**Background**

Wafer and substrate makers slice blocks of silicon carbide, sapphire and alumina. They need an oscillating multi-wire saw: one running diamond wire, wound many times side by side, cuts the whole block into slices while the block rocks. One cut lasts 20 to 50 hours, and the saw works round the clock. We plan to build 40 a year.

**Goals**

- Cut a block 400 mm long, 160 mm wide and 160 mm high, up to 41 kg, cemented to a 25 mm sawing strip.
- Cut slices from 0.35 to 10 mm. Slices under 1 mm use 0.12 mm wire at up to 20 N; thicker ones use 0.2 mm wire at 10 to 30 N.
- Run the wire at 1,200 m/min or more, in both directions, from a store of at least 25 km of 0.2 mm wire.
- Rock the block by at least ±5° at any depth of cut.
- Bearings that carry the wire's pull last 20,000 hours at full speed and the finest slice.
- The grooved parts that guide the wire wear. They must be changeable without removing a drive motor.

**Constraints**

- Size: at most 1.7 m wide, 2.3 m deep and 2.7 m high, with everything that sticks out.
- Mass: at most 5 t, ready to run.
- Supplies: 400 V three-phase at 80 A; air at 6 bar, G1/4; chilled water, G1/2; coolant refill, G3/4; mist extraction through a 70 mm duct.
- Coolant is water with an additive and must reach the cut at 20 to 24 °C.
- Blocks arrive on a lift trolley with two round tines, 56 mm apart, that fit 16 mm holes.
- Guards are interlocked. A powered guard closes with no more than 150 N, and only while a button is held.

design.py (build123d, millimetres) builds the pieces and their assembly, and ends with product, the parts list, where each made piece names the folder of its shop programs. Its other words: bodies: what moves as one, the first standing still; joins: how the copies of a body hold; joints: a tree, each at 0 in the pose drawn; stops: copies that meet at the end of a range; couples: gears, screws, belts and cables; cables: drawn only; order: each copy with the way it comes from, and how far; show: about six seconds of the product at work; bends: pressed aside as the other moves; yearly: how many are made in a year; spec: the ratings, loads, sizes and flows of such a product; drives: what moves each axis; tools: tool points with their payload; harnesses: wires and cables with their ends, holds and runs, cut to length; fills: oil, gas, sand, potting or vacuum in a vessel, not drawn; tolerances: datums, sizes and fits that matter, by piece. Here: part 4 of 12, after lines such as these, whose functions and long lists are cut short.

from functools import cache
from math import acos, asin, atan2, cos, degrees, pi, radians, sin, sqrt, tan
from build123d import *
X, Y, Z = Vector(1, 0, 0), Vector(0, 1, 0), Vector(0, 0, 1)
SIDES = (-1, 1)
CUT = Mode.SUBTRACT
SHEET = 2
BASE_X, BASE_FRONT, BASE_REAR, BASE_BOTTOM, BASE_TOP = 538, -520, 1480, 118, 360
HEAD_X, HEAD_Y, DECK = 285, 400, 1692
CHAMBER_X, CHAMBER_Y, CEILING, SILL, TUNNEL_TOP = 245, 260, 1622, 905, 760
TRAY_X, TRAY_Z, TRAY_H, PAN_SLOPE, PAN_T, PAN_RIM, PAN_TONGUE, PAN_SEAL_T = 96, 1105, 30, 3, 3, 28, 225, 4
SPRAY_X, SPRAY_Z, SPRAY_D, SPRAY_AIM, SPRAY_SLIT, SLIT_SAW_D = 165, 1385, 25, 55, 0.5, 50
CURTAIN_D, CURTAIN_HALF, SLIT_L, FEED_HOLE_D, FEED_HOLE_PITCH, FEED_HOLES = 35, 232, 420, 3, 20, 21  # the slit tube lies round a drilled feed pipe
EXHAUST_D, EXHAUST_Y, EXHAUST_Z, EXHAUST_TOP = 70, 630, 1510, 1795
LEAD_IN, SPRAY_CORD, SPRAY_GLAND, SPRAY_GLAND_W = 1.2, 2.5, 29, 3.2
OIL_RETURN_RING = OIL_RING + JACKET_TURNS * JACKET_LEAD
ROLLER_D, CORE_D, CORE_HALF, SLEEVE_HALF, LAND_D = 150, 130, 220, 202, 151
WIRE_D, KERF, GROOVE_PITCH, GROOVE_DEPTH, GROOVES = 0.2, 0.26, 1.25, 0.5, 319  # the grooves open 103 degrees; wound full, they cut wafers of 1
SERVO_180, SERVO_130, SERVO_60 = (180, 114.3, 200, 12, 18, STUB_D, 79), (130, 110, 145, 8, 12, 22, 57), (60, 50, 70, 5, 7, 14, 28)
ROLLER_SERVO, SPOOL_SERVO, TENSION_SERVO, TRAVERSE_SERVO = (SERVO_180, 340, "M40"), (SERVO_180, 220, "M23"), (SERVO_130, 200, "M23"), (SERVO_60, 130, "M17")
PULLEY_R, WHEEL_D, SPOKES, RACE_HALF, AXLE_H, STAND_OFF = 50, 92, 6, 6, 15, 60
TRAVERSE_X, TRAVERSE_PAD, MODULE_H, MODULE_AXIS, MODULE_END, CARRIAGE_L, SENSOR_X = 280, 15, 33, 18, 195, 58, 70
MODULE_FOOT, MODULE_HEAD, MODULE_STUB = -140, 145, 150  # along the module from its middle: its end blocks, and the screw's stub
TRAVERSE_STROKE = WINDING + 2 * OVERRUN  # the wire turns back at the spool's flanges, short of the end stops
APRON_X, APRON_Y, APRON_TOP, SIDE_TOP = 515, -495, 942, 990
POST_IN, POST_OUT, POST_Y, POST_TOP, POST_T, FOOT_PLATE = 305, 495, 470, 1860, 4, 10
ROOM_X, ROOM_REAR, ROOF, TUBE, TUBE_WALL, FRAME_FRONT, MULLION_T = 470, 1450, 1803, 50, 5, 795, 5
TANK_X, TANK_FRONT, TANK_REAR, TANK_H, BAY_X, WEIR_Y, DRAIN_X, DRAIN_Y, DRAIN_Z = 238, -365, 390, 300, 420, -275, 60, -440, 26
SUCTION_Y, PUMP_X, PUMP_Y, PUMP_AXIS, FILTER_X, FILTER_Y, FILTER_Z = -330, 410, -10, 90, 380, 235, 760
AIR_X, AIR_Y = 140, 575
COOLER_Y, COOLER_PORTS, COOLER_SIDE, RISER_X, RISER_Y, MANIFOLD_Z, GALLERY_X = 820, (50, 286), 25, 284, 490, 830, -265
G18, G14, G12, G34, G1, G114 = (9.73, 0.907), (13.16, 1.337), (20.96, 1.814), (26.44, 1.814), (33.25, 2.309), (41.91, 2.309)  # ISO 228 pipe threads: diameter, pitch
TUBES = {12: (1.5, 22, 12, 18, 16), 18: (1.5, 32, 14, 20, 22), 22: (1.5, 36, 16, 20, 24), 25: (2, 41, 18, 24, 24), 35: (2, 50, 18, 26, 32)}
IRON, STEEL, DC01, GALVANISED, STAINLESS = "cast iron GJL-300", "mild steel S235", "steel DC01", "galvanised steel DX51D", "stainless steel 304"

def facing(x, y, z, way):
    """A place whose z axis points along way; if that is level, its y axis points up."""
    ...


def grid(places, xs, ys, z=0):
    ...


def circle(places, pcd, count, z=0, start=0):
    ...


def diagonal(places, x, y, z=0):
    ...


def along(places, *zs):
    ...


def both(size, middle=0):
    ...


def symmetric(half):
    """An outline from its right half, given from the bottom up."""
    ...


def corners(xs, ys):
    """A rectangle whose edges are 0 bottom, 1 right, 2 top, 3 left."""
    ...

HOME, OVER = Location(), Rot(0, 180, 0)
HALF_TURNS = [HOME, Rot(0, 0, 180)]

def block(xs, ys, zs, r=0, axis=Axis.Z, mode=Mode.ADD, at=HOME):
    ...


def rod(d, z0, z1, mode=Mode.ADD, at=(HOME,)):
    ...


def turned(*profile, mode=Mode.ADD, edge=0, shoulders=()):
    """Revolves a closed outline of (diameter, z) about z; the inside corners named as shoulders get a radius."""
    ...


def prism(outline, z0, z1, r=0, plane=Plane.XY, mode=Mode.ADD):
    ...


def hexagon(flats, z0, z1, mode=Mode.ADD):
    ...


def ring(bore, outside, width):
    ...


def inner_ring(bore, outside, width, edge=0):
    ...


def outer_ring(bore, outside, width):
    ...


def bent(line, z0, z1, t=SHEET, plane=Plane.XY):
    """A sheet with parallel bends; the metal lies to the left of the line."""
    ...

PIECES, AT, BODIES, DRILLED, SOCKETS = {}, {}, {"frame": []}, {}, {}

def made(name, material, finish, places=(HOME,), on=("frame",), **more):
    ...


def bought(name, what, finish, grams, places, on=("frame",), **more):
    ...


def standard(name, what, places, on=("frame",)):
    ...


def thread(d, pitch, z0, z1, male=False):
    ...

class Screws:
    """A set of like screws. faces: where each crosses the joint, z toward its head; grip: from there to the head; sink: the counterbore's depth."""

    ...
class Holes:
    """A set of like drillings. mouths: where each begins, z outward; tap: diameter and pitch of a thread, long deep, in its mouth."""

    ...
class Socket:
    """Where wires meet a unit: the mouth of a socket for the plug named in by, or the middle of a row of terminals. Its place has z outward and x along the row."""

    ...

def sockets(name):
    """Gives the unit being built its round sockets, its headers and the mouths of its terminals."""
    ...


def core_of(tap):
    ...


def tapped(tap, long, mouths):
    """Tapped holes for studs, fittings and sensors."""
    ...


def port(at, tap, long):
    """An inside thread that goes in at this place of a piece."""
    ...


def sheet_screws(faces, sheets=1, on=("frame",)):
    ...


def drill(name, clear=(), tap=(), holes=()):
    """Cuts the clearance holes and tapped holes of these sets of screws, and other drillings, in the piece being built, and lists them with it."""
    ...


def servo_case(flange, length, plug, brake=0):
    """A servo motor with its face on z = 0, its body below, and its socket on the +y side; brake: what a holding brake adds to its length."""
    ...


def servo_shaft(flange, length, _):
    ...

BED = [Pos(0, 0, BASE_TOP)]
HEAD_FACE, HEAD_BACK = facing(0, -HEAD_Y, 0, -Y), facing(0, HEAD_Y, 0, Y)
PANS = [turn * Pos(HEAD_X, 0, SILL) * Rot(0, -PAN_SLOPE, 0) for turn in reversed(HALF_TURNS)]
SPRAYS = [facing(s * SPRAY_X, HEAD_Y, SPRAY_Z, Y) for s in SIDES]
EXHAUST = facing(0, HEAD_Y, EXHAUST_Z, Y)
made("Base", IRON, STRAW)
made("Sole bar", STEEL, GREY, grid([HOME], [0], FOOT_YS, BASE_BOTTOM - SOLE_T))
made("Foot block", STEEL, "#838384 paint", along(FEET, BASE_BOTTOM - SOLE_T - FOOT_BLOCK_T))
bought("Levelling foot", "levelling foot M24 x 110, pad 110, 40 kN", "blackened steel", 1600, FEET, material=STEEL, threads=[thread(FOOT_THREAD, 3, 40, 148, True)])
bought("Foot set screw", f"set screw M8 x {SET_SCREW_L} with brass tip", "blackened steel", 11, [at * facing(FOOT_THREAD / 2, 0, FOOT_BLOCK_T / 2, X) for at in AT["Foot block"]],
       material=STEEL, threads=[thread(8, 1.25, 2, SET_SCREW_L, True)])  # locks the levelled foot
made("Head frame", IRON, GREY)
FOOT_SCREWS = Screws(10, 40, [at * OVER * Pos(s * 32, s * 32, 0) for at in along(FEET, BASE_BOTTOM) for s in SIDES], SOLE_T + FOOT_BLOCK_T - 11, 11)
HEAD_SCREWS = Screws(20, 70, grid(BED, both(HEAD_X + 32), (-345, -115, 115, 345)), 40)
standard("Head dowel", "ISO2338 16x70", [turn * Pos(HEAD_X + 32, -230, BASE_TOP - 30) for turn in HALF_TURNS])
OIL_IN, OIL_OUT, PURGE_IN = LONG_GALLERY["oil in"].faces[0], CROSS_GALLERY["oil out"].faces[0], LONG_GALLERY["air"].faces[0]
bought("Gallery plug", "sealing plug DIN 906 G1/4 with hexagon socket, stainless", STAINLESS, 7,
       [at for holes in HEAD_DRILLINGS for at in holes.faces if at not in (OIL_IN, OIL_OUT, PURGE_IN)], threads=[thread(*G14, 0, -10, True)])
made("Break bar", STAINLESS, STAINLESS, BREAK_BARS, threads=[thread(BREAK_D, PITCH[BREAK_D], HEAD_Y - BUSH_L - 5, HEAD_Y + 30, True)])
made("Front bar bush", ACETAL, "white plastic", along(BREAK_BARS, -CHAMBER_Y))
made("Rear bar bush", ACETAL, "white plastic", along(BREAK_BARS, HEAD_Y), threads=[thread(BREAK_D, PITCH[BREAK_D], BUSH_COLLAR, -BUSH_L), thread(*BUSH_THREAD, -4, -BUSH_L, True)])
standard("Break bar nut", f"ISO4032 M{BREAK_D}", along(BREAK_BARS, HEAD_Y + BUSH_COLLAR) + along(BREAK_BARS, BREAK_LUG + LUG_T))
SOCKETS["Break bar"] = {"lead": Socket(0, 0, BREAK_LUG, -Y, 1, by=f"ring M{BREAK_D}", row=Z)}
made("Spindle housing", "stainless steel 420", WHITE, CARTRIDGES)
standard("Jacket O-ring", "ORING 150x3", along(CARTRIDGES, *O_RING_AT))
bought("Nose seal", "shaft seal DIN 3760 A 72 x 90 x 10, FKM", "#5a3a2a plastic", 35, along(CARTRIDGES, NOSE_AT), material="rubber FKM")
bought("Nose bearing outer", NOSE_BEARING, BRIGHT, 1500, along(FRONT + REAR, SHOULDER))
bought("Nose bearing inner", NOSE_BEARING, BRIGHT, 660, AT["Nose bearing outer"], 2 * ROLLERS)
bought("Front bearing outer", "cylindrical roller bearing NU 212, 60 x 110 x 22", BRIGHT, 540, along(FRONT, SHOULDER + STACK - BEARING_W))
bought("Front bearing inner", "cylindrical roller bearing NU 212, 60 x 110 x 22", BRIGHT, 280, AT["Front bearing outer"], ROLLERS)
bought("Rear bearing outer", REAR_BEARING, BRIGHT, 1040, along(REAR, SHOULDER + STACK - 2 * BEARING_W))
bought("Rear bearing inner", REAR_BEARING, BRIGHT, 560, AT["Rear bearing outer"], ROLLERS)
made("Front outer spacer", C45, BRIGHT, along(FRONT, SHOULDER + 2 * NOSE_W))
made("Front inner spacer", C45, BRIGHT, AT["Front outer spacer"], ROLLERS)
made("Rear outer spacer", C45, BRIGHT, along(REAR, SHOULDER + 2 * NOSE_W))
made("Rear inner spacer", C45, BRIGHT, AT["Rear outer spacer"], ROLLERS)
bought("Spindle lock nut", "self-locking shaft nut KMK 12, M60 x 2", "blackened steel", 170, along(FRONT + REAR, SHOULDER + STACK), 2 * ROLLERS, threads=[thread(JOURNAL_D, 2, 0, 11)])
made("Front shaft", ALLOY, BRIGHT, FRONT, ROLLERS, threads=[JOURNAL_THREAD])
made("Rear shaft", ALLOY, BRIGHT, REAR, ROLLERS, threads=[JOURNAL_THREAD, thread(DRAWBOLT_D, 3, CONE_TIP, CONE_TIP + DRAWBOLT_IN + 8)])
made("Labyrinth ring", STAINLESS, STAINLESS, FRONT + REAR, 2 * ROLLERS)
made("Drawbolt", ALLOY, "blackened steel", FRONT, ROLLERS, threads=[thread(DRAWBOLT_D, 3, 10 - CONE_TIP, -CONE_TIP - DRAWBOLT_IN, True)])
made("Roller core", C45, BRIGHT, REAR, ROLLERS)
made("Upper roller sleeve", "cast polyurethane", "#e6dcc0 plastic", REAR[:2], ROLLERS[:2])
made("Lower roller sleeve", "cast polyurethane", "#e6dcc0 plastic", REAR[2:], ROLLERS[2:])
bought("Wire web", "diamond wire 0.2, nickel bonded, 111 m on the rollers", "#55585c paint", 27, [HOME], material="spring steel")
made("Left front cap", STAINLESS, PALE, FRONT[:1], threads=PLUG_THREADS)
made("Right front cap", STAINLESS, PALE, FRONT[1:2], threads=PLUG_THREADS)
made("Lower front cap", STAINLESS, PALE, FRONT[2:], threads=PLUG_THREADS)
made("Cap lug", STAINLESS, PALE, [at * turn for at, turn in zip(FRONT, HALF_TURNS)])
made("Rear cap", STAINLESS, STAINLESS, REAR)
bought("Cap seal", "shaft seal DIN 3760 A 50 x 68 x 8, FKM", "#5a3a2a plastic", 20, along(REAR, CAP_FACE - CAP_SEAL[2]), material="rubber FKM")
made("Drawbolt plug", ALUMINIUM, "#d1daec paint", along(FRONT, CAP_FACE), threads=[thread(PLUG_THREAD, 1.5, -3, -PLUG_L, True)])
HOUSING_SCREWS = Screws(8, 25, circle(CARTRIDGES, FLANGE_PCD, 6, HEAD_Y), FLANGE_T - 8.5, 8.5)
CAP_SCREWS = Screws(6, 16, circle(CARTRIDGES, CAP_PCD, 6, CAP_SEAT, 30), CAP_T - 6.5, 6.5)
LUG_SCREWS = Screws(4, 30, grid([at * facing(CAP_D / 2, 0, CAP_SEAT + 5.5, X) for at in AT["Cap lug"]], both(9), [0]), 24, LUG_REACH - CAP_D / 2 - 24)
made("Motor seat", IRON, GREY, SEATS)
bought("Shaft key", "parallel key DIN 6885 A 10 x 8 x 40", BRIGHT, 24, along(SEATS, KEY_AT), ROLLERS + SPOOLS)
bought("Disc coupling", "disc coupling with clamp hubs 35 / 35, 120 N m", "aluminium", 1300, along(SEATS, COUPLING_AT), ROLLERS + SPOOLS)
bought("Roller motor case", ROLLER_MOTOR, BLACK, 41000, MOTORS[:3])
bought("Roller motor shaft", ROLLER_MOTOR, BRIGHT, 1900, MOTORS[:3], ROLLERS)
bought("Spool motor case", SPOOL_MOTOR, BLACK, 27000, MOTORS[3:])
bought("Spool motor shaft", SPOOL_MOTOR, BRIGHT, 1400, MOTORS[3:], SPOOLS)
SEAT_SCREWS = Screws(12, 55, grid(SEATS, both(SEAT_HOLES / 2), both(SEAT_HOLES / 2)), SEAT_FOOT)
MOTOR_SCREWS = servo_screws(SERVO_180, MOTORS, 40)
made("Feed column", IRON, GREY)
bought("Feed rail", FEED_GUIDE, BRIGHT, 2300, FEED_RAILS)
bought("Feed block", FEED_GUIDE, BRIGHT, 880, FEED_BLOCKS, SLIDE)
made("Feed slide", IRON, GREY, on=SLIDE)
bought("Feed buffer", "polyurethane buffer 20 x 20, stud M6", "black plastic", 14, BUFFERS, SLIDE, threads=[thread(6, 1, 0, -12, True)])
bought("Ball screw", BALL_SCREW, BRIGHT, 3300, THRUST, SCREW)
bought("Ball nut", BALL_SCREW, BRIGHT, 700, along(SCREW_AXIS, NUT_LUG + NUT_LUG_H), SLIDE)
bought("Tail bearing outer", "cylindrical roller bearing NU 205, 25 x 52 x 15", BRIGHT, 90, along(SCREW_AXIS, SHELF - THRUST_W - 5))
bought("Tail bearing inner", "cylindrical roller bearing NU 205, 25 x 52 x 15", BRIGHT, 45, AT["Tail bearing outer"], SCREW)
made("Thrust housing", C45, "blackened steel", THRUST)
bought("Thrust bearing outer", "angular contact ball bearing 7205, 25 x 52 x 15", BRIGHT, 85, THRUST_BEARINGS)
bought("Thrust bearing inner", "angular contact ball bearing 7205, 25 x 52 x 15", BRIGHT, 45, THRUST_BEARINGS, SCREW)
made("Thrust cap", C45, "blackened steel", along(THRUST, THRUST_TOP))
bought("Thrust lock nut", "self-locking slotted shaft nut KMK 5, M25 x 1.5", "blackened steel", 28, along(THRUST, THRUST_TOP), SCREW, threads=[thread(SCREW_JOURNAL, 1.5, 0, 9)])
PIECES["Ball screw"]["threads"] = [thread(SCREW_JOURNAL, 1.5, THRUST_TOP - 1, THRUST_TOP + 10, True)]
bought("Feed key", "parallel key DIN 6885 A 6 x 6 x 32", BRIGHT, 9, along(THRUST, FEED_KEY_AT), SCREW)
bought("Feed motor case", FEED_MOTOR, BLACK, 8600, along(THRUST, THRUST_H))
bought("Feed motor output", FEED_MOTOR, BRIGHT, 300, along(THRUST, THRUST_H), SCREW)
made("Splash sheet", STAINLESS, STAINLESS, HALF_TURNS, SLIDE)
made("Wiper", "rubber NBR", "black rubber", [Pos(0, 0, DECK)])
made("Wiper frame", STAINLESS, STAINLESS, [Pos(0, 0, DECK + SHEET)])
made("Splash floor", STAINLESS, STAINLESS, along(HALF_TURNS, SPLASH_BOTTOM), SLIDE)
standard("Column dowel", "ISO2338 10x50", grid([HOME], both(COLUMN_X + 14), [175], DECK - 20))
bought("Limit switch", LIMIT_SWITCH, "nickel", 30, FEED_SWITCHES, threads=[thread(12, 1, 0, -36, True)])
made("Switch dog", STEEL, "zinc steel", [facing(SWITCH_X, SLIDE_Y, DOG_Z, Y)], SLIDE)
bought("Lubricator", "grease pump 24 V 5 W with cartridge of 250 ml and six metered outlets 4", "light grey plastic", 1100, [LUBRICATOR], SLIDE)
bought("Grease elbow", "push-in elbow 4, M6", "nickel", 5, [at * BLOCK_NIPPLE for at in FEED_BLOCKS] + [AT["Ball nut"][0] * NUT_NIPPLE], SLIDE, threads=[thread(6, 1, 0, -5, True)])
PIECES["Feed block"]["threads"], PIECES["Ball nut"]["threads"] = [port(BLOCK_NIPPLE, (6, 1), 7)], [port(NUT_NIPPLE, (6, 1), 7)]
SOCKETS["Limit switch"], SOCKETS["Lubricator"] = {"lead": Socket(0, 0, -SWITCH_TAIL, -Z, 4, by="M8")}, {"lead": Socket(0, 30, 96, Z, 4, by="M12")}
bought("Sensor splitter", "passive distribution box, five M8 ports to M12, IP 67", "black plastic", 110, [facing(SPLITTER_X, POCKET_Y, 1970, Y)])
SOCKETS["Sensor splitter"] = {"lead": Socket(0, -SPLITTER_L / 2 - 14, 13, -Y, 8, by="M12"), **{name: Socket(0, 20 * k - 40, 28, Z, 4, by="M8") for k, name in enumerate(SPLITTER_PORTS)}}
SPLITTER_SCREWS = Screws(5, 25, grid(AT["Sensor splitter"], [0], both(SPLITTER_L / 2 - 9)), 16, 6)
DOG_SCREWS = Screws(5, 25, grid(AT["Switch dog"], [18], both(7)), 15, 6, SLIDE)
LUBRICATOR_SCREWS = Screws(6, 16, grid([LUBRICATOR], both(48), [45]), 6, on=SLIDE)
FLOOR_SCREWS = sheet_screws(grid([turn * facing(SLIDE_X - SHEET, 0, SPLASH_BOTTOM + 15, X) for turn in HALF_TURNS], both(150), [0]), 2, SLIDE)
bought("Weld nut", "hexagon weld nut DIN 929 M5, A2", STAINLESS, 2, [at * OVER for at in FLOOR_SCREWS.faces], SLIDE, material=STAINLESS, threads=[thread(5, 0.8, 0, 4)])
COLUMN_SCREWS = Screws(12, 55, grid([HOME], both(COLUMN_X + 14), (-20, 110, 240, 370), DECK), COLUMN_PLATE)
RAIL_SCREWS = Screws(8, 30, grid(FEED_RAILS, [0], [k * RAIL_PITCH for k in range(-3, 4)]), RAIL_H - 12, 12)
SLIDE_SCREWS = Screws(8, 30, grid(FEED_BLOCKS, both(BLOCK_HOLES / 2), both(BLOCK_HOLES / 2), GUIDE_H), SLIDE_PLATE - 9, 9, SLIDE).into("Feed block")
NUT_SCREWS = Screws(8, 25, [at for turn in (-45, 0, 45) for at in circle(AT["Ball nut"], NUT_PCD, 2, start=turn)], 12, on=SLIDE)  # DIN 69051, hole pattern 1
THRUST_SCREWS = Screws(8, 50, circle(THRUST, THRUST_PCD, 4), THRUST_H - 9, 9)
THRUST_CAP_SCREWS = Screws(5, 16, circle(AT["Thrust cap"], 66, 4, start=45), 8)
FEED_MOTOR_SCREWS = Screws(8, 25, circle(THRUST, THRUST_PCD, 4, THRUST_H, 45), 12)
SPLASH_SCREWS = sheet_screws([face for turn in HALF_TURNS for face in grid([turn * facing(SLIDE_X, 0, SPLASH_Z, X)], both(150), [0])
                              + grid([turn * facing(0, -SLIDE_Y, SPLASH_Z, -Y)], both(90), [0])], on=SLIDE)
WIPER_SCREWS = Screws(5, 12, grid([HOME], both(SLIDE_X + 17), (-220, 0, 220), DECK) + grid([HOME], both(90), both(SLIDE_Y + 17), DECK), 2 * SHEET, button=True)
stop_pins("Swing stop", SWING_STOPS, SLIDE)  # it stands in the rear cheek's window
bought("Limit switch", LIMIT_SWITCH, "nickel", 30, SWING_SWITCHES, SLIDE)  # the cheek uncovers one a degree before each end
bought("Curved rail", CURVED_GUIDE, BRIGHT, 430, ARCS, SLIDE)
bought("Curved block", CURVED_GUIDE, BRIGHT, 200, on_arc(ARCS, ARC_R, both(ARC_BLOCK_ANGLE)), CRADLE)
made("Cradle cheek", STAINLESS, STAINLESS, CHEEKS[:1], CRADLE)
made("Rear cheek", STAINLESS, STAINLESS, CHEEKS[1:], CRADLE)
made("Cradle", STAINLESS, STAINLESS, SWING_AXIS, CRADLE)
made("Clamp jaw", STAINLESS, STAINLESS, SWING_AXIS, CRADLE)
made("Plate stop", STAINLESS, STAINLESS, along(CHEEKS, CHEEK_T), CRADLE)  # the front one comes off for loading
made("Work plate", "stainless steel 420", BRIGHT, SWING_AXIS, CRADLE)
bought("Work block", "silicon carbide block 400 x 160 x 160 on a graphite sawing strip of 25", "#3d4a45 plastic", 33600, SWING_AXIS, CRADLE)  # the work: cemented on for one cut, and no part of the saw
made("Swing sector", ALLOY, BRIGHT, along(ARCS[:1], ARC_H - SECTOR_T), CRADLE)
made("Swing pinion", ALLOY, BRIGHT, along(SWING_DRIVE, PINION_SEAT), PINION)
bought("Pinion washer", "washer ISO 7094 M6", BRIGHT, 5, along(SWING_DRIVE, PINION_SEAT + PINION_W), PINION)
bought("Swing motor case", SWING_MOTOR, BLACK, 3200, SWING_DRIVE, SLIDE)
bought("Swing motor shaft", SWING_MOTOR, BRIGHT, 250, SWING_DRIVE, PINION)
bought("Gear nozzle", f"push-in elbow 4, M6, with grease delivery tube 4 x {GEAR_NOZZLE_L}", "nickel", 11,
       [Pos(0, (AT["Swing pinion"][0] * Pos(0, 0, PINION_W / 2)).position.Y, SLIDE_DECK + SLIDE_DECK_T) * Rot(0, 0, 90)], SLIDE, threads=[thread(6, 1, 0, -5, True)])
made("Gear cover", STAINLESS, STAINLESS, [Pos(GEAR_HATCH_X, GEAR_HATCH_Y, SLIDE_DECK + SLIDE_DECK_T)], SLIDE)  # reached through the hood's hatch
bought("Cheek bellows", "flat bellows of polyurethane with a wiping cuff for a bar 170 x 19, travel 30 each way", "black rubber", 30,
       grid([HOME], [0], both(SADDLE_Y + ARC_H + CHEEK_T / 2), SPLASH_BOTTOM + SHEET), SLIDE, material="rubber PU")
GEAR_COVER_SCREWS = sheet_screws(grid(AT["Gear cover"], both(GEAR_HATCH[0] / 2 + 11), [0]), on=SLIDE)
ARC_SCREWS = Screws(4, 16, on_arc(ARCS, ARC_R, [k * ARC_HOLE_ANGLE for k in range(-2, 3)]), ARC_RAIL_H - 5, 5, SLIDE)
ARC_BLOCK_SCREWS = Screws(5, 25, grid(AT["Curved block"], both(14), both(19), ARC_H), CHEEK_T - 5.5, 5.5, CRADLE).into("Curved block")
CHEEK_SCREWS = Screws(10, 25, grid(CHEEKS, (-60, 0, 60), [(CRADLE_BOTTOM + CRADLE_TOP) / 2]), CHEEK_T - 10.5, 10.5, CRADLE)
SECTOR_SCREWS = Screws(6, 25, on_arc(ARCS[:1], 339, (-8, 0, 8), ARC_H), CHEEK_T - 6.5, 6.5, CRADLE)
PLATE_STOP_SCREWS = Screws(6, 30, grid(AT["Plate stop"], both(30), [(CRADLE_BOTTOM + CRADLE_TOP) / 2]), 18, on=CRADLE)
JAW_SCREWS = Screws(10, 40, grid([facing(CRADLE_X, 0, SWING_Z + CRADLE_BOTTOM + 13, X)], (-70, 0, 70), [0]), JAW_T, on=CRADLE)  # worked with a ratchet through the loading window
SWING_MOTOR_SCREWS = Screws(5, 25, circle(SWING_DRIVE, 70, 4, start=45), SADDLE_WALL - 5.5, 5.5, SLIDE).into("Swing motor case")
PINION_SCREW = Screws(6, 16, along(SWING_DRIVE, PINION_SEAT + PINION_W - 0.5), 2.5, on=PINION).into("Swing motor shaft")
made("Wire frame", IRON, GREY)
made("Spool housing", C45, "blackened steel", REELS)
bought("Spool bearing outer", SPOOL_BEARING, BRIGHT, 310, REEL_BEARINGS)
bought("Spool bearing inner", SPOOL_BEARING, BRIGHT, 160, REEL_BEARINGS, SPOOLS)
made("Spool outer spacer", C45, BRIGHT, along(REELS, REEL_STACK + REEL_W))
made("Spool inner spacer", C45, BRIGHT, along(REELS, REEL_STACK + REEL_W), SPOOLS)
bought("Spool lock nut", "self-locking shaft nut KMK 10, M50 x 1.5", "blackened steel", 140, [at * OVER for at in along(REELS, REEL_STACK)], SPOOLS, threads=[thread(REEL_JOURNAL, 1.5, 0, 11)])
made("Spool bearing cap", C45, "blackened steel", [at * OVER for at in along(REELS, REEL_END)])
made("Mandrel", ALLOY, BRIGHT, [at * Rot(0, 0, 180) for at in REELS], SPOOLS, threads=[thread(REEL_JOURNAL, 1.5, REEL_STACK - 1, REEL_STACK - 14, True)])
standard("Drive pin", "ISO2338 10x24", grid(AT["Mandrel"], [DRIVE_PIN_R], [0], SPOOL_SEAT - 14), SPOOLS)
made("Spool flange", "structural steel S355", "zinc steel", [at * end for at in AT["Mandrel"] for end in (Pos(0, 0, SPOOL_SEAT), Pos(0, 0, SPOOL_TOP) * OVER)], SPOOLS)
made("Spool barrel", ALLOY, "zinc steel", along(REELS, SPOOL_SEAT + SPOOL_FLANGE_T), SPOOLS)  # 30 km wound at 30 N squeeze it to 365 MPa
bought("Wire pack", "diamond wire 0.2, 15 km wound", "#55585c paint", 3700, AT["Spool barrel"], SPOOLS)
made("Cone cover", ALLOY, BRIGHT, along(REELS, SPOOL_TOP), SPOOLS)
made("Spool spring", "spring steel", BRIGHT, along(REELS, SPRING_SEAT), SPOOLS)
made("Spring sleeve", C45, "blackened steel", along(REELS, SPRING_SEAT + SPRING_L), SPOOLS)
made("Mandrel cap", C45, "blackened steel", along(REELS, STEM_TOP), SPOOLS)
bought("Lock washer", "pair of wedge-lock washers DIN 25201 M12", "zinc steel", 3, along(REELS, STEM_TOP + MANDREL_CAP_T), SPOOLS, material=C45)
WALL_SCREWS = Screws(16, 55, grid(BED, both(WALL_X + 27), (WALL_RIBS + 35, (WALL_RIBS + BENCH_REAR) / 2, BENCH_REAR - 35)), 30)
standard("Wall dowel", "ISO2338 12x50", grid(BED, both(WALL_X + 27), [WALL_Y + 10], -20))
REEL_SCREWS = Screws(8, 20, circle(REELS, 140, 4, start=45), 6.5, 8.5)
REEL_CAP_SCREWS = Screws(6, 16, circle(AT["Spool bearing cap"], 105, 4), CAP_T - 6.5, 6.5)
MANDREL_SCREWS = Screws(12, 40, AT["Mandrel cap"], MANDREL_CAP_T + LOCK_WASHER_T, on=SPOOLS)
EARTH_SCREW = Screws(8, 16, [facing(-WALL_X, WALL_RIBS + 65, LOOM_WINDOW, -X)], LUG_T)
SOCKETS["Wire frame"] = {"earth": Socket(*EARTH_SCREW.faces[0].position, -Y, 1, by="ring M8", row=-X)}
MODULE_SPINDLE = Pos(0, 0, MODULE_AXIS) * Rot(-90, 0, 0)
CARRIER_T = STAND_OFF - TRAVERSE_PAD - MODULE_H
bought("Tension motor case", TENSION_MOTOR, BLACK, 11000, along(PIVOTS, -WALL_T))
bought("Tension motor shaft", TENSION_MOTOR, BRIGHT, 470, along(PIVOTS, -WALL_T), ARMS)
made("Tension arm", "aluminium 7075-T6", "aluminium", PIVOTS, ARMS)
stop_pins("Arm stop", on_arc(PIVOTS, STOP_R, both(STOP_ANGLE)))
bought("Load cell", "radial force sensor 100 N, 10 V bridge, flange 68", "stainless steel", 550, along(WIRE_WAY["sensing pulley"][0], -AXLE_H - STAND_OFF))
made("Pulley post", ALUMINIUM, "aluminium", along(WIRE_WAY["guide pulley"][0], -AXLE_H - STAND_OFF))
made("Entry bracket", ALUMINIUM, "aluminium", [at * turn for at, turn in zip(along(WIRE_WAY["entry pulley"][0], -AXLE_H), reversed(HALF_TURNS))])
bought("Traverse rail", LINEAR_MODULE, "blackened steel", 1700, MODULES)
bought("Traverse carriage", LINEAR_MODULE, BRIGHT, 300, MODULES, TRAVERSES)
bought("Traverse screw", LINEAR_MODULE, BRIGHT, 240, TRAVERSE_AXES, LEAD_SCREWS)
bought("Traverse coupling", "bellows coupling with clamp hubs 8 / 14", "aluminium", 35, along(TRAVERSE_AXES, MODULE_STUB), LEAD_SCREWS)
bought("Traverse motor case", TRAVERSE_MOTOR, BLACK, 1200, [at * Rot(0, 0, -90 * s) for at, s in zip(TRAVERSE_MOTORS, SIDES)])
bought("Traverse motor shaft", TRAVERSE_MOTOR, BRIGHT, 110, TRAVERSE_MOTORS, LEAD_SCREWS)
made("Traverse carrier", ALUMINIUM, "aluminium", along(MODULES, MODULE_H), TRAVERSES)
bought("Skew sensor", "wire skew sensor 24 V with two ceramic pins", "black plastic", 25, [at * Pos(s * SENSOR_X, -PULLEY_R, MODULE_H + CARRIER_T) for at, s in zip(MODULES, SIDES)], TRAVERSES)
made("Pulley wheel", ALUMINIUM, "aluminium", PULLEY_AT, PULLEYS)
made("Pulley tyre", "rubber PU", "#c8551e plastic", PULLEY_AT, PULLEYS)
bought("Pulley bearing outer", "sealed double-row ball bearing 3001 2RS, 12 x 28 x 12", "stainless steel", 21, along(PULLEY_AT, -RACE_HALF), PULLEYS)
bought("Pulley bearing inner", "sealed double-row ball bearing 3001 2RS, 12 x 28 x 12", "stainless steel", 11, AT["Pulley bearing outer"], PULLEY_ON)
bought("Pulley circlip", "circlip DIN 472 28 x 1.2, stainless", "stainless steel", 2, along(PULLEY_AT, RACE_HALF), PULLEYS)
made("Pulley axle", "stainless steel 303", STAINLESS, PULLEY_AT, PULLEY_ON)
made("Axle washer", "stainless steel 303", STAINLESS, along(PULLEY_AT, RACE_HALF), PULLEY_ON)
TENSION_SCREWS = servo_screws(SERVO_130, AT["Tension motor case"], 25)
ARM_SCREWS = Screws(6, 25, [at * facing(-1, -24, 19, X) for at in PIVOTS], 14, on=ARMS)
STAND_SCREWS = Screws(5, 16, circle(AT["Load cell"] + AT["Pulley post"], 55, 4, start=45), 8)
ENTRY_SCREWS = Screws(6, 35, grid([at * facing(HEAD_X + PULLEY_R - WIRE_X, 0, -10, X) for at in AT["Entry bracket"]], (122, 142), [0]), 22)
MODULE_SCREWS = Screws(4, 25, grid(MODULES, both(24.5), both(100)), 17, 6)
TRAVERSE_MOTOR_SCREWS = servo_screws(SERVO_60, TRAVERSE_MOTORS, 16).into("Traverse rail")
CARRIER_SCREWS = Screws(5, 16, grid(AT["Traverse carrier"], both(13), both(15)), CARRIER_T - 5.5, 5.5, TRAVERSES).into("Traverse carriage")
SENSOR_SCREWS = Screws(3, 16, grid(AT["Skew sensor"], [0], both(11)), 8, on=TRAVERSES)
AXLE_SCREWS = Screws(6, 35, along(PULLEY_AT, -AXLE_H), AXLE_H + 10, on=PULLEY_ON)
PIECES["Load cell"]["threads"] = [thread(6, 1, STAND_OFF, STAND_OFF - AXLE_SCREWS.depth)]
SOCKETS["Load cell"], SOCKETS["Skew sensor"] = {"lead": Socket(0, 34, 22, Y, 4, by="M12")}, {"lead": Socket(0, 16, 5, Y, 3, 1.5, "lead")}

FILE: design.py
@cache
def make_traverse_rail():
    run = (TRAVERSE_STROKE + CARRIAGE_L) / 2
    with BuildPart() as p:
        block(both(30), (MODULE_FOOT, MODULE_HEAD), (0, 23))
        block(both(19), both(run), (6, 23), mode=CUT)
        block(both(30), (MODULE_FOOT, -run), (0, 31))
        block(both(30), (run, MODULE_HEAD), (0, 31))
        block(both(30), (MODULE_HEAD, MODULE_END), both(30, MODULE_AXIS), 4, Axis.Y)  # motor flange
        block(both(17), (MODULE_STUB - 1, MODULE_END - 8), (0, 60), mode=CUT)
        rod(12.1, MODULE_FOOT + 7, MODULE_STUB - 1, CUT, [MODULE_SPINDLE])
        rod(34, MODULE_STUB - 1, MODULE_END, CUT, [MODULE_SPINDLE])
        rod(SERVO_60[1], MODULE_END - 4, MODULE_END, CUT, [MODULE_SPINDLE])
        drill("Traverse rail", [MODULE_SCREWS], [TRAVERSE_MOTOR_SCREWS])
    return p.part


@cache
def make_traverse_carriage():
    with BuildPart() as p:
        block(both(18.95), both(CARRIAGE_L / 2), (6.05, MODULE_H))
        rod(12.1, -CARRIAGE_L, CARRIAGE_L, CUT, [MODULE_SPINDLE])
        drill("Traverse carriage", tap=[CARRIER_SCREWS])
    return p.part


@cache
def make_traverse_screw():
    with BuildPart() as p:
        rod(12, MODULE_FOOT + 7.1, MODULE_STUB)
        rod(8, MODULE_STUB, MODULE_STUB + 14)
    return p.part


@cache
def make_traverse_coupling():
    with BuildPart() as p:
        turned((8, 0), (28, 0), (28, 11), (23, 11), (23, 23), (28, 23), (28, 34), (14, 34), (14, 15), (8, 15))
    return p.part


@cache
def make_traverse_motor_case():
    return servo_case(*TRAVERSE_SERVO)


@cache
def make_traverse_motor_shaft():
    return servo_shaft(*TRAVERSE_SERVO)


@cache
def make_traverse_carrier():
    with BuildPart() as p:
        prism(symmetric([(SENSOR_X + 9, -PULLEY_R - 18), (SENSOR_X + 9, 14), (24, 26)]), 0, CARRIER_T, 5)
        block(both(42), (-56, -32), (0, CARRIER_T), 8, mode=CUT)
        either_hand = grid(AT["Traverse carrier"], both(SENSOR_X), both(11, -PULLEY_R), CARRIER_T)  # for the skew sensor
        drill("Traverse carrier", [CARRIER_SCREWS], [AXLE_SCREWS], [tapped((3, 0.5), CARRIER_T, either_hand), TIE_HOLES["Traverse carrier"]])
    return p.part


@cache
def make_skew_sensor():
    with BuildPart() as p:
        block(both(7), both(16), (0, SENSOR_SCREWS.grip), 2)
        rod(4, 0, AXLE_H + 10, at=grid([HOME], [0], both(4)))
        drill("Skew sensor", [SENSOR_SCREWS])
    return p.part


@cache
def pulley_blank():
    seat, groove = 27.98, RACE_HALF + 1.3  # N7
    with BuildPart() as p:
        turned((25, -10), (36, -10), (36, -6), (WHEEL_D, -6), (WHEEL_D, 6), (36, 6), (36, 11), (29, 11), (seat, 10.3),
               (seat, groove), (29.4, groove), (29.4, RACE_HALF), (seat, RACE_HALF), (seat, -RACE_HALF), (25, -RACE_HALF), edge=0.4)
    return p.part


@cache
def make_pulley_wheel():
    with BuildPart() as p:
        add(pulley_blank())
        with BuildSketch() as windows:  # between the spokes
            Circle(WHEEL_D / 2 - 4)
            Circle(20, mode=CUT)
            with PolarLocations(WHEEL_D / 4, SPOKES):
                Rectangle(WHEEL_D / 2, 3, mode=CUT)
            fillet(windows.vertices(), 5.5)
        extrude(amount=6, both=True, mode=CUT)
    return p.part


@cache
def make_pulley_tyre():
    rim = 2 * PULLEY_R + 8
    with BuildPart() as p:
        turned((WHEEL_D, -6), (rim, -6), (rim, -3.5), (2 * (PULLEY_R - WIRE_D), 0), (rim, 3.5), (rim, 6), (WHEEL_D, 6))
    return p.part


@cache
def make_pulley_bearing_outer():
    return outer_ring(12, 28, 2 * RACE_HALF)


@cache
def make_pulley_bearing_inner():
    return inner_ring(12, 28, 2 * RACE_HALF)


@cache
def make_pulley_circlip():
    with BuildPart() as p:
        add(ring(23.6, 29.4, 1.2))
        block((0, 15), both(3), (0, 1.2), mode=CUT)
    return p.part


@cache
def make_pulley_axle():
    with BuildPart() as p:
        turned((6.4, -AXLE_H), (24, -AXLE_H), (24, -11.5), (16, -11.5), (16, -RACE_HALF), (12, -RACE_HALF), (12, RACE_HALF - 0.7), (11, RACE_HALF - 0.2), (6.4, RACE_HALF - 0.2))
    return p.part


@cache
def make_axle_washer():
    return ring(6.4, 16, AXLE_SCREWS.grip - AXLE_H - RACE_HALF)


# ---------------------------------------------------------------- Coolant, oil and air

PORT_WALL = facing(ROOM_X, 0, 0, X)
BULKHEAD_L, SOCKET_OUT, SUCTION_SOCKET_L, AIR_SERVICE_L = 34, 3, 38, 80
TANK_PROBE, TANK_OUTLET = (facing(s * (TANK_X + SOCKET_OUT), SUCTION_Y, BASE_TOP + PUMP_AXIS, s * X) for s in SIDES)
DRAIN, DRAIN_D, DRAIN_SOCKET_L, COCK_BORE, COCK_L = facing(405, DRAIN_Y, BASE_TOP + DRAIN_Z, X), 35, 24, 25, 62
COCK_STEM, SPRAY_PLUG_L = facing(0, 0, COCK_L / 2, Y), CURTAIN_HALF - CORE_HALF
SPRAY_CAP_T, SPRAY_CAP_BORE, SPRAY_RING_BORE = 3, SPRAY_D + 0.5, SPRAY_D + 0.2
PUMP, FILTER, OIL_UNIT = Pos(PUMP_X, PUMP_Y, BASE_TOP), Pos(FILTER_X, FILTER_Y, FILTER_Z), Pos(-BAY_X, -170, BASE_TOP)
OIL_COOLER, COOLANT_COOLER = grid(BED, (GALLERY_X + COOLER_SIDE, 200), [COOLER_Y])
MANIFOLD, MANIFOLD_W, MANIFOLD_H, MANIFOLD_L = facing(0, HEAD_Y, MANIFOLD_Z, Y), 70, 80, RISER_Y - HEAD_Y + 35
AIR_UNIT = Pos(AIR_X, AIR_Y, BASE_TOP)  # its regulators stand toward the bay's hatch
# The ports of the units, in their own coordinates, z outward
PUMP_IN, PUMP_OUT = facing(0, -160, PUMP_AXIS, -Y), Pos(FILTER_X - PUMP_X, -60, 175)
FILTER_IN, FILTER_OUT = (facing(0, s * 70, 0, s * Y) for s in SIDES)
PROCESS_LOW, PROCESS_HIGH, WATER_LOW, WATER_HIGH = (facing(s * COOLER_SIDE, s * 60, z, s * Y) for s in SIDES for z in COOLER_PORTS)
OIL_DELIVERY, OIL_RETURN = facing(45, 215, COOLER_PORTS[0], Y), Pos(35, 170 - OIL_RETURN_RING, 270)
MANIFOLD_IN, MANIFOLD_PROBE = Pos(0, 0, MANIFOLD_L), facing(0, -MANIFOLD_H / 2, RISER_Y - HEAD_Y, -Y)
MANIFOLD_OUTS = [facing(-s * MANIFOLD_W / 2, 0, RISER_Y - HEAD_Y, -s * X) for s in SIDES]
SPRAY_ELBOWS = [at * Pos(0, 0, RISER_Y - HEAD_Y) * turn for at, turn in zip(SPRAYS, HALF_TURNS)]
WATER_ELBOWS = [OIL_COOLER * WATER_HIGH * Rot(0, 0, 90), COOLANT_COOLER * WATER_HIGH * Rot(0, 0, 180)]
WATER_Y, WATER_ZS = COOLER_Y + 60 + TUBES[18][4], (FILTER_Z, BASE_TOP + COOLER_PORTS[1])
PIPES = {}


def fitting(name, what, tap, grams, places):
    bought(name, f"cutting ring {what}, stainless, ISO 8434-1", STAINLESS, grams, places, **({"threads": [thread(*tap, 0, -stud_length(tap), True)]} if tap else {}))


def stud_length(tap):
    return round(7 * tap[1])


def seat(at, tube):
    """Where the tube ends in a straight fitting on this port."""
    return (at * Pos(0, 0, TUBES[tube][2])).position


def elbow_seat(at, tube):
    return (at * Pos(TUBES[tube][4], 0, TUBES[tube][4])).position


def bulkhead_seat(at, tube):
    return (at * Pos(0, 0, TUBES[tube][3] - BULKHEAD_L)).position


def pipe(name, tube, start, *moves, end=None, places=(HOME,)):
    """Lists a bent tube. Each move gives the coordinates that change on the way to the next corner."""
    points = [start]
    for move in moves:
        points.append(Vector([move.get(axis, old) for axis, old in zip("xyz", points[-1])]))
    PIPES[name] = (tube, points + [end] if end else points)
    made(name, STAINLESS, STAINLESS, places)


# The tank is a drawer: with the apron off, its two screws out, its sensor unplugged and the pump's union undone, it slides forward with its pipes
made("Tank trough", STAINLESS, STAINLESS, BED)
made("Tank front", STAINLESS, STAINLESS, [facing(0, TANK_FRONT, BASE_TOP, -Y)])
made("Tank end", STAINLESS, STAINLESS, [facing(0, TANK_REAR, BASE_TOP, Y)])
made("Tank weir", STAINLESS, STAINLESS, [facing(0, WEIR_Y, BASE_TOP, -Y)])
made("Suction socket", STAINLESS, STAINLESS, [TANK_OUTLET], threads=[thread(*G114, 0, -SUCTION_SOCKET_L)])
bought("Suction strainer", "suction strainer G1 1/4, stainless wedge wire with slots of 0.1, 64 x 250", STAINLESS, 620, [at * OVER for at in along([TANK_OUTLET], -SUCTION_SOCKET_L)],
       material=STAINLESS, threads=[thread(*G114, 0, -stud_length(G114), True)])
made("Sensor socket", STAINLESS, STAINLESS, [TANK_PROBE], threads=[thread(*G12, 0, -16)])
made("Drain socket", STAINLESS, STAINLESS, [DRAIN], threads=[thread(*G1, 0, -DRAIN_SOCKET_L)])
DRAIN_COCK = "ball valve G1 male to hose tail 32, full bore, stainless, with wing handle"
bought("Drain cock body", DRAIN_COCK, STAINLESS, 480, [DRAIN], threads=[thread(*G1, 0, -stud_length(G1), True)])
bought("Drain cock ball", DRAIN_COCK, "#c0281e paint", 150, [DRAIN], ["drain cock"])
bought("Level sensor", "hydrostatic level sensor G1/2, 24 V, 0 to 50 mbar", STAINLESS, 180, [TANK_PROBE], threads=[thread(*G12, 0, -13, True)])
bought("Coolant pump", "multistage coolant pump 400 V 750 W, 60 l/min at 2 bar", "#2c4f86 paint", 14000, [PUMP], material=STAINLESS, threads=[port(PUMP_IN, G114, 20), port(PUMP_OUT, G34, 16)])
bought("Coolant filter", "cartridge filter 10 inch, stainless, 50 um, G3/4, with wall bracket and gauge", STAINLESS, 6500, [FILTER], material=STAINLESS,
       threads=[port(at, G34, 16) for at in (FILTER_IN, FILTER_OUT)])
bought("Plate cooler", "brazed plate heat exchanger on foot, 10 kW with water, G3/4", STAINLESS, 5200, [OIL_COOLER, COOLANT_COOLER], material=STAINLESS,
       threads=[port(at, G34, 16) for at in (PROCESS_LOW, PROCESS_HIGH, WATER_LOW, WATER_HIGH)])
bought("Oil unit", "oil circulation unit, tank 12 l, gear pump 400 V 180 W, 8 l/min, with relief valve, filter and flow switch", "#2c4f86 paint", 16000, [OIL_UNIT],
       threads=[port(at, G14, 12) for at in (OIL_DELIVERY, OIL_RETURN)])
bought("Air unit", "valve island 24 V: safe exhaust valve with soft start, three lift and three brake valves, sealed balance, door-closing and purge regulators, push-in 6 and 8", "aluminium", 2600, [AIR_UNIT])
made("Coolant manifold", STAINLESS, STAINLESS, [MANIFOLD])
bought("Flow sensor", "flow and temperature sensor G1/4, 24 V", STAINLESS, 150, [MANIFOLD * MANIFOLD_PROBE], threads=[thread(*G14, 0, -9, True)])
made("Drip pan", STAINLESS, STAINLESS, PANS)
made("Pan kerb", STAINLESS, STAINLESS, [at * Rot(turn, 0, 0) for at in along(PANS, (PAN_T + PAN_RIM) / 2) for turn in (180, 0)])
bought("Pan seal", f"sealing tape 12 x {PAN_SEAL_T}, closed-cell EPDM foam, self-adhesive", "black rubber", 1, grid(PANS, [0], both((CHAMBER_Y + HEAD_Y) / 2), PAN_RIM), material="foam")
made("Tunnel cover", STAINLESS, STAINLESS, [HEAD_BACK])

made("Slice tray", STAINLESS, STAINLESS, [Pos(0, 0, TRAY_Z)])
made("Spray tube", STAINLESS, STAINLESS, [at * Rot(0, 0, -90 + s * (90 - SPRAY_AIM)) for at, s in zip(SPRAYS, SIDES)])
made("Spray feed pipe", STAINLESS, STAINLESS, AT["Spray tube"])
made("Spray cap", STAINLESS, STAINLESS, along(SPRAYS, -HEAD_Y - CURTAIN_HALF))
made("Spray ring", STAINLESS, STAINLESS, [at * OVER for at in along(SPRAYS, CURTAIN_HALF - HEAD_Y)])
made("Spray plug", STAINLESS, STAINLESS, along(SPRAYS, -HEAD_Y - CORE_HALF), threads=[thread(*G14, -SPRAY_PLUG_L, 4)])
bought("Flush plug", "screw plug DIN 908 G1/4 with collar and hexagon socket, stainless", STAINLESS, 14, [at * OVER for at in along(AT["Spray cap"], -SPRAY_CAP_T)], threads=[thread(*G14, 0, -12, True)])
made("Spray flange", STAINLESS, STAINLESS, SPRAYS)
standard("Spray O-ring", f"ORING {SPRAY_D}x{SPRAY_CORD}", along(SPRAYS, -SPRAY_GLAND_W / 2))
bought("Fill port", "bulkhead coupling G3/4 female to tube 22, M30 x 1.5", "white plastic", 40, [facing(APRON_X, -390, 776, X)], threads=[thread(30, 1.5, 0, -16, True), thread(*G34, 33, 17)])
bought("Fill port nut", "lock nut M30 x 1.5", "white plastic", 5, [at * OVER for at in along(AT["Fill port"], -SHEET)], threads=[thread(30, 1.5, 0, 7)])
bought("Water port", "bulkhead union G1/2 female to tube 18, M24 x 1.5", "brass", 150, grid([PORT_WALL], [WATER_Y], WATER_ZS), threads=[thread(24, 1.5, 0, -16, True), thread(*G12, 33, 17)])
bought("Water port nut", "lock nut M24 x 1.5", "brass", 18, [at * OVER for at in along(AT["Water port"], -SHEET)], threads=[thread(24, 1.5, 0, 7)])
bought("Air port", "bulkhead union G1/4 female to push-in 8, M16 x 1.5", "brass", 75, grid([PORT_WALL], [WATER_Y], [540]), threads=[thread(16, 1.5, 0, -16, True), thread(*G14, 33, 17)])
bought("Air service unit", "filter regulator G1/4 with gauge, lockable shut-off valve and outlet nipple", "aluminium", 380, along(AT["Air port"], 33),
       threads=[thread(*G14, 0, -stud_length(G14), True), thread(*G14, AIR_SERVICE_L, AIR_SERVICE_L - 12)])
bought("Air port nut", "lock nut M16 x 1.5", "brass", 12, [at * OVER for at in along(AT["Air port"], -SHEET)], threads=[thread(16, 1.5, 0, 7)])

# Coolant, about 60 l/min at 2 bar: tank, strainer, pump, filter, cooler, manifold, two spray bars; it falls back through the chamber into the tank
# The swarf, 1 to 5 um and up to 6.8 kg a cut, is too fine to settle. A centrifuge that stands apart, as the chiller does, draws 20 l/min through the open drain cock
# from the floor of the dirty side, and gives it back through the fill port to the clean side; if it takes half at each pass, the coolant holds 0.6 g a litre
PAST_HEAD = (HEAD_Y + POST_Y) / 2
COOLANT_IN, COOLANT_OUT = (seat(COOLANT_COOLER * at, 25) for at in (PROCESS_HIGH, PROCESS_LOW))
fitting("Suction fitting", "connector 35, G1 1/4", G114, 420, [TANK_OUTLET, PUMP * PUMP_IN])
fitting("Coolant fitting", "connector 25, G3/4", G34, 260, [PUMP * PUMP_OUT, FILTER * FILTER_IN, FILTER * FILTER_OUT, COOLANT_COOLER * PROCESS_HIGH, COOLANT_COOLER * PROCESS_LOW,
                                                           *[MANIFOLD * at for at in (MANIFOLD_IN, *MANIFOLD_OUTS)]])
fitting("Spray elbow", "elbow union 25", None, 480, SPRAY_ELBOWS)
pipe("Suction pipe", 35, seat(TANK_OUTLET, 35), {"x": PUMP_X}, end=seat(PUMP * PUMP_IN, 35))
pipe("Delivery pipe", 25, seat(PUMP * PUMP_OUT, 25), {"z": FILTER_Z}, end=seat(FILTER * FILTER_IN, 25))
pipe("Filter pipe", 25, seat(FILTER * FILTER_OUT, 25), {"y": PAST_HEAD}, {"x": COOLANT_IN.X}, {"y": COOLANT_IN.Y - 80, "z": COOLANT_IN.Z}, end=COOLANT_IN)
pipe("Manifold pipe", 25, COOLANT_OUT, {"y": COOLANT_OUT.Y - 100}, {"x": 0, "z": MANIFOLD_Z}, end=seat(MANIFOLD * MANIFOLD_IN, 25))
pipe("Riser pipe", 25, Vector(MANIFOLD_W / 2 + TUBES[25][2], 0, MANIFOLD_Z), {"x": RISER_X}, {"z": SPRAY_Z}, {"x": SPRAY_X + TUBES[25][4]}, places=[Pos(0, RISER_Y, 0) * turn for turn in reversed(HALF_TURNS)])
pipe("Fill pipe", 22, bulkhead_seat(AT["Fill port"][0], 22), {"x": BAY_X}, {"x": HEAD_X + 50, "y": -HEAD_Y - 20, "z": TUNNEL_TOP - 40}, {"x": TANK_X - 50},
     {"x": TANK_X - 100, "y": SUCTION_Y, "z": BASE_TOP + TANK_H + 25})
pipe("Drain pipe", DRAIN_D, Vector(DRAIN_X, WEIR_Y + 5, DRAIN.position.Z), {"y": DRAIN_Y}, {"x": DRAIN.position.X - DRAIN_SOCKET_L})  # from the sludge side to the cock

# Mist: the works' extraction, 200 m3/h, takes this duct and keeps the chamber under the room's pressure
pipe("Exhaust duct", EXHAUST_D, EXHAUST.position + Y, {"y": EXHAUST_Y}, {"z": EXHAUST_TOP})
made("Exhaust flange", STAINLESS, STAINLESS, [EXHAUST])
# Oil, 8 l/min at 3 bar: unit, cooler, galleries, the six jackets side by side, and back
fitting("Oil fitting", "connector 12, G1/4", G14, 60, [OIL_UNIT * OIL_DELIVERY, OIL_IN, OIL_OUT])
fitting("Oil cooler fitting", "connector 12, G3/4", G34, 140, [OIL_COOLER * PROCESS_LOW, OIL_COOLER * PROCESS_HIGH])
fitting("Oil elbow", "adjustable elbow 12, G1/4", G14, 90, [OIL_UNIT * OIL_RETURN * Rot(0, 0, 180)])
pipe("Oil delivery pipe", 12, seat(OIL_UNIT * OIL_DELIVERY, 12), {"y": HEAD_Y - 65}, {"x": GALLERY_X, "y": HEAD_Y + 45}, end=seat(OIL_COOLER * PROCESS_LOW, 12))
pipe("Oil feed pipe", 12, seat(OIL_COOLER * PROCESS_HIGH, 12), {"y": RISER_Y + 50}, {"z": OIL_IN.position.Z}, end=seat(OIL_IN, 12))
pipe("Oil return pipe", 12, seat(OIL_OUT, 12), {"x": -BAY_X - 50}, {"z": elbow_seat(AT["Oil elbow"][0], 12).Z}, end=elbow_seat(AT["Oil elbow"][0], 12))
# Water, 30 l/min, from a chiller that stands apart and regulates its temperature: upper port, oil cooler, coolant cooler, lower port; it runs against the flow in both
fitting("Water fitting", "connector 18, G3/4", G34, 170, [OIL_COOLER * WATER_LOW, COOLANT_COOLER * WATER_LOW])
fitting("Water elbow", "adjustable elbow 18, G3/4", G34, 250, WATER_ELBOWS)
pipe("Water inlet pipe", 18, elbow_seat(WATER_ELBOWS[0], 18), {"z": WATER_ZS[0]}, end=bulkhead_seat(AT["Water port"][0], 18))
pipe("Water link pipe", 18, seat(AT["Water fitting"][0], 18), {"y": WATER_Y + 70}, {"x": AT["Water fitting"][1].position.X}, end=seat(AT["Water fitting"][1], 18))
pipe("Water outlet pipe", 18, elbow_seat(WATER_ELBOWS[1], 18), end=bulkhead_seat(AT["Water port"][1], 18))

SOCKETS["Coolant pump"] = {"lead": Socket(-25, 75, 214, Z, 4, by="M12 power")}
SOCKETS["Oil unit"] = {"lead": Socket(15, 214, 370, Y, 4, by="M12 power"), "flow switch": Socket(45, 219, 290, Y, 4, by="M12")}
SOCKETS["Air unit"] = {"lead": Socket(-96, 38, 21, Y, 8, by="M12")}
SOCKETS["Level sensor"], SOCKETS["Flow sensor"] = ({"lead": Socket(0, 0, long, Z, 4, by="M12")} for long in (62, 72))

TANK_SCREWS = Screws(8, 16, grid(BED, both(180), [TANK_FRONT - 22]), SHEET)
TUNNEL_SCREWS = sheet_screws(grid([HEAD_BACK], both(CHAMBER_X + 18), (BASE_TOP + 70, TUNNEL_TOP - 30)))
EXHAUST_SCREWS = Screws(6, 16, grid([EXHAUST], both(44), both(44)), 4)
PUMP_SCREWS = Screws(8, 20, grid([PUMP], both(45), both(170)), 6)
FILTER_SCREWS = Screws(8, 20, grid([facing(HEAD_X, FILTER_Y, FILTER_Z, X)], both(45), [50]), 6)
COOLER_SCREWS = Screws(8, 20, grid(AT["Plate cooler"], both(72), [0]), 6)
OIL_SCREWS = Screws(8, 20, diagonal([OIL_UNIT], -40, 235), 6)
VALVE_SCREWS = Screws(6, 16, grid([AIR_UNIT], both(125), [0]), 6)
MANIFOLD_SCREWS = Screws(8, 90, [MANIFOLD * turn * Pos(23, 27, 0) for turn in HALF_TURNS], 76, MANIFOLD_L - 76)
PAN_SCREWS = Screws(5, 12, grid(PANS, [(CHAMBER_X - HEAD_X) / 2], (-180, 0, 180)), PAN_T, button=True)
SPRAY_SCREWS = Screws(6, 16, grid(SPRAYS, both(28), [0]), 6)
MANIFOLD_HOLES = [Holes(20, 36, [MANIFOLD * at for at in MANIFOLD_OUTS], G34, 16), Holes(18, 35, [MANIFOLD * MANIFOLD_IN], G34, 16), Holes(core_of(G14), 38, [MANIFOLD * MANIFOLD_PROBE], G14, 12)]
SLIT_SAW_X = CURTAIN_D / 2 + SLIT_SAW_D / 2 - 2.5
SPRAY_HOLES = Holes(FEED_HOLE_D, 4, [AT["Spray feed pipe"][0] * facing(-SPRAY_D / 2, 0, (k - FEED_HOLES // 2) * FEED_HOLE_PITCH - HEAD_Y, -X) for k in range(FEED_HOLES)])


@cache
def make_tank_trough():
    with BuildPart() as p:
        bent([(-TANK_X, TANK_H), (-TANK_X, 0), (TANK_X, 0), (TANK_X, TANK_H)], -TANK_REAR - 6, HEAD_Y, plane=Plane.XZ)
        rod(54.2, -10, 0, CUT, [BED[0].inverse() * TANK_OUTLET])
        rod(30.2, -10, 0, CUT, [BED[0].inverse() * TANK_PROBE])
        drill("Tank trough", [TANK_SCREWS])
    return p.part


def tank_section():
    block(both(TANK_X - SHEET), (SHEET, TANK_H), (0, SHEET), SHEET)


@cache
def make_tank_front():
    with BuildPart() as p:
        tank_section()
        rod(DRAIN_D + 0.4, 0, SHEET, CUT, [Pos(DRAIN_X, DRAIN_Z, 0)])
    return p.part


@cache
def make_tank_end():
    with BuildPart() as p:
        tank_section()
    return p.part


@cache
def make_tank_weir():
    """Grit and broken slices settle upstream of it."""
    with BuildPart() as p:
        tank_section()
        with BuildSketch():
            with Locations((0, 180)), GridLocations(18, 0, 24, 1):
                SlotOverall(160, 4, rotation=90)
        extrude(amount=SHEET, mode=CUT)
        rod(DRAIN_D + 0.4, 0, SHEET, CUT, [Pos(DRAIN_X, DRAIN_Z, 0)])
        rod(8, 0, SHEET, CUT, [Pos(0, 10, 0)])  # the clean side empties through this
    return p.part


def weld_socket(tap, outside, long):
    with BuildPart() as p:
        turned(*corners((tap[0], outside), (-long, 0)), edge=0.5)
    return p.part


@cache
def make_suction_socket():
    return weld_socket(G114, 54, SUCTION_SOCKET_L)

@cache
def make_suction_strainer():
    """It keeps shards and ends of wire from the pump."""
    with BuildPart() as p:
        rod(G114[0], -stud_length(G114), 0)
        hexagon(50, 0, 12)
        rod(64, 12, 262)
        rod(60, 15, 259, CUT)
        rod(32, -stud_length(G114), 15, CUT)
        for at in circle([HOME], 62, 24):
            block(both(3), both(0.05), (20, 254), mode=CUT, at=at)
    return p.part


@cache
def make_sensor_socket():
    return weld_socket(G12, 30, 16)


@cache
def make_drain_socket():
    """The pipe's end lies in a recess at its back."""
    with BuildPart() as p:
        turned((G1[0], -DRAIN_SOCKET_L), (DRAIN_D + 0.3, -DRAIN_SOCKET_L), (DRAIN_D + 0.3, -DRAIN_SOCKET_L - 8), (42, -DRAIN_SOCKET_L - 8), (42, 0), (G1[0], 0), edge=0.5)
    return p.part


@cache
def make_drain_cock_body():
    with BuildPart() as p:
        rod(G1[0], -stud_length(G1), 0)
        hexagon(41, 0, COCK_L)
        rod(32, COCK_L, COCK_L + 38)
        Hole(COCK_BORE / 2)
        rod(38.1, -15.1, 15.1, CUT, [COCK_STEM])
        rod(10.05, 0, 21, CUT, [COCK_STEM])
    return p.part


@cache
def make_drain_cock_ball():
    """Drawn shut."""
    with BuildPart() as p:
        rod(38, -15, 15, at=[COCK_STEM])
        rod(10, 15, 26, at=[COCK_STEM])
        block(both(28), both(6), (26, 40), 5, at=COCK_STEM)
        rod(COCK_BORE, -20, 20, CUT, [COCK_STEM * Rot(0, 90, 0)])
    return p.part


def probe(name, tap, flats, tip=0):
    with BuildPart() as p:
        rod(tap[0], -stud_length(tap), 0)
        hexagon(flats, 0, 10)
        rod(flats - 1, 10, SOCKETS[name]["lead"].place.position.Z - 12)
        sockets(name)
        if tip:
            rod(7, -tip, 0)
    return p.part


@cache
def make_level_sensor():
    return probe("Level sensor", G12, 27)


@cache
def make_flow_sensor():
    return probe("Flow sensor", G14, 22, 33)


def open_ports(name):
    """Cuts the threads that a bought unit lists."""
    for listing in PIECES[name]["threads"]:
        mouth, floor = Vector(listing["from"]), Vector(listing["to"])
        rod(listing["d"], 0, (floor - mouth).length, CUT, [facing(*mouth, (floor - mouth).normalized())])


@cache
def make_coolant_pump():
    axis = [facing(0, 0, PUMP_AXIS, Y)]
    with BuildPart() as p:
        block(both(54), both(182), (0, 6), 5)
        block(both(30), (-100, 110), (6, 60))
        rod(118, -140, -30, at=axis)
        rod(80, -30, -10, at=axis)
        rod(140, -10, 155, at=axis)
        rod(56, -20, 0, at=[PUMP_IN])
        rod(42, -85, 0, at=[PUMP_OUT])
        block(both(45), (30, 120), (150, 200), 6)  # terminal box
        sockets("Coolant pump")
        rod(32, -30, 0, CUT, [PUMP_IN])
        rod(100, -132, -40, CUT, axis)
        rod(20, -85, 0, CUT, [PUMP_OUT])
        open_ports("Coolant pump")
        drill("Coolant pump", [PUMP_SCREWS])
    return p.part
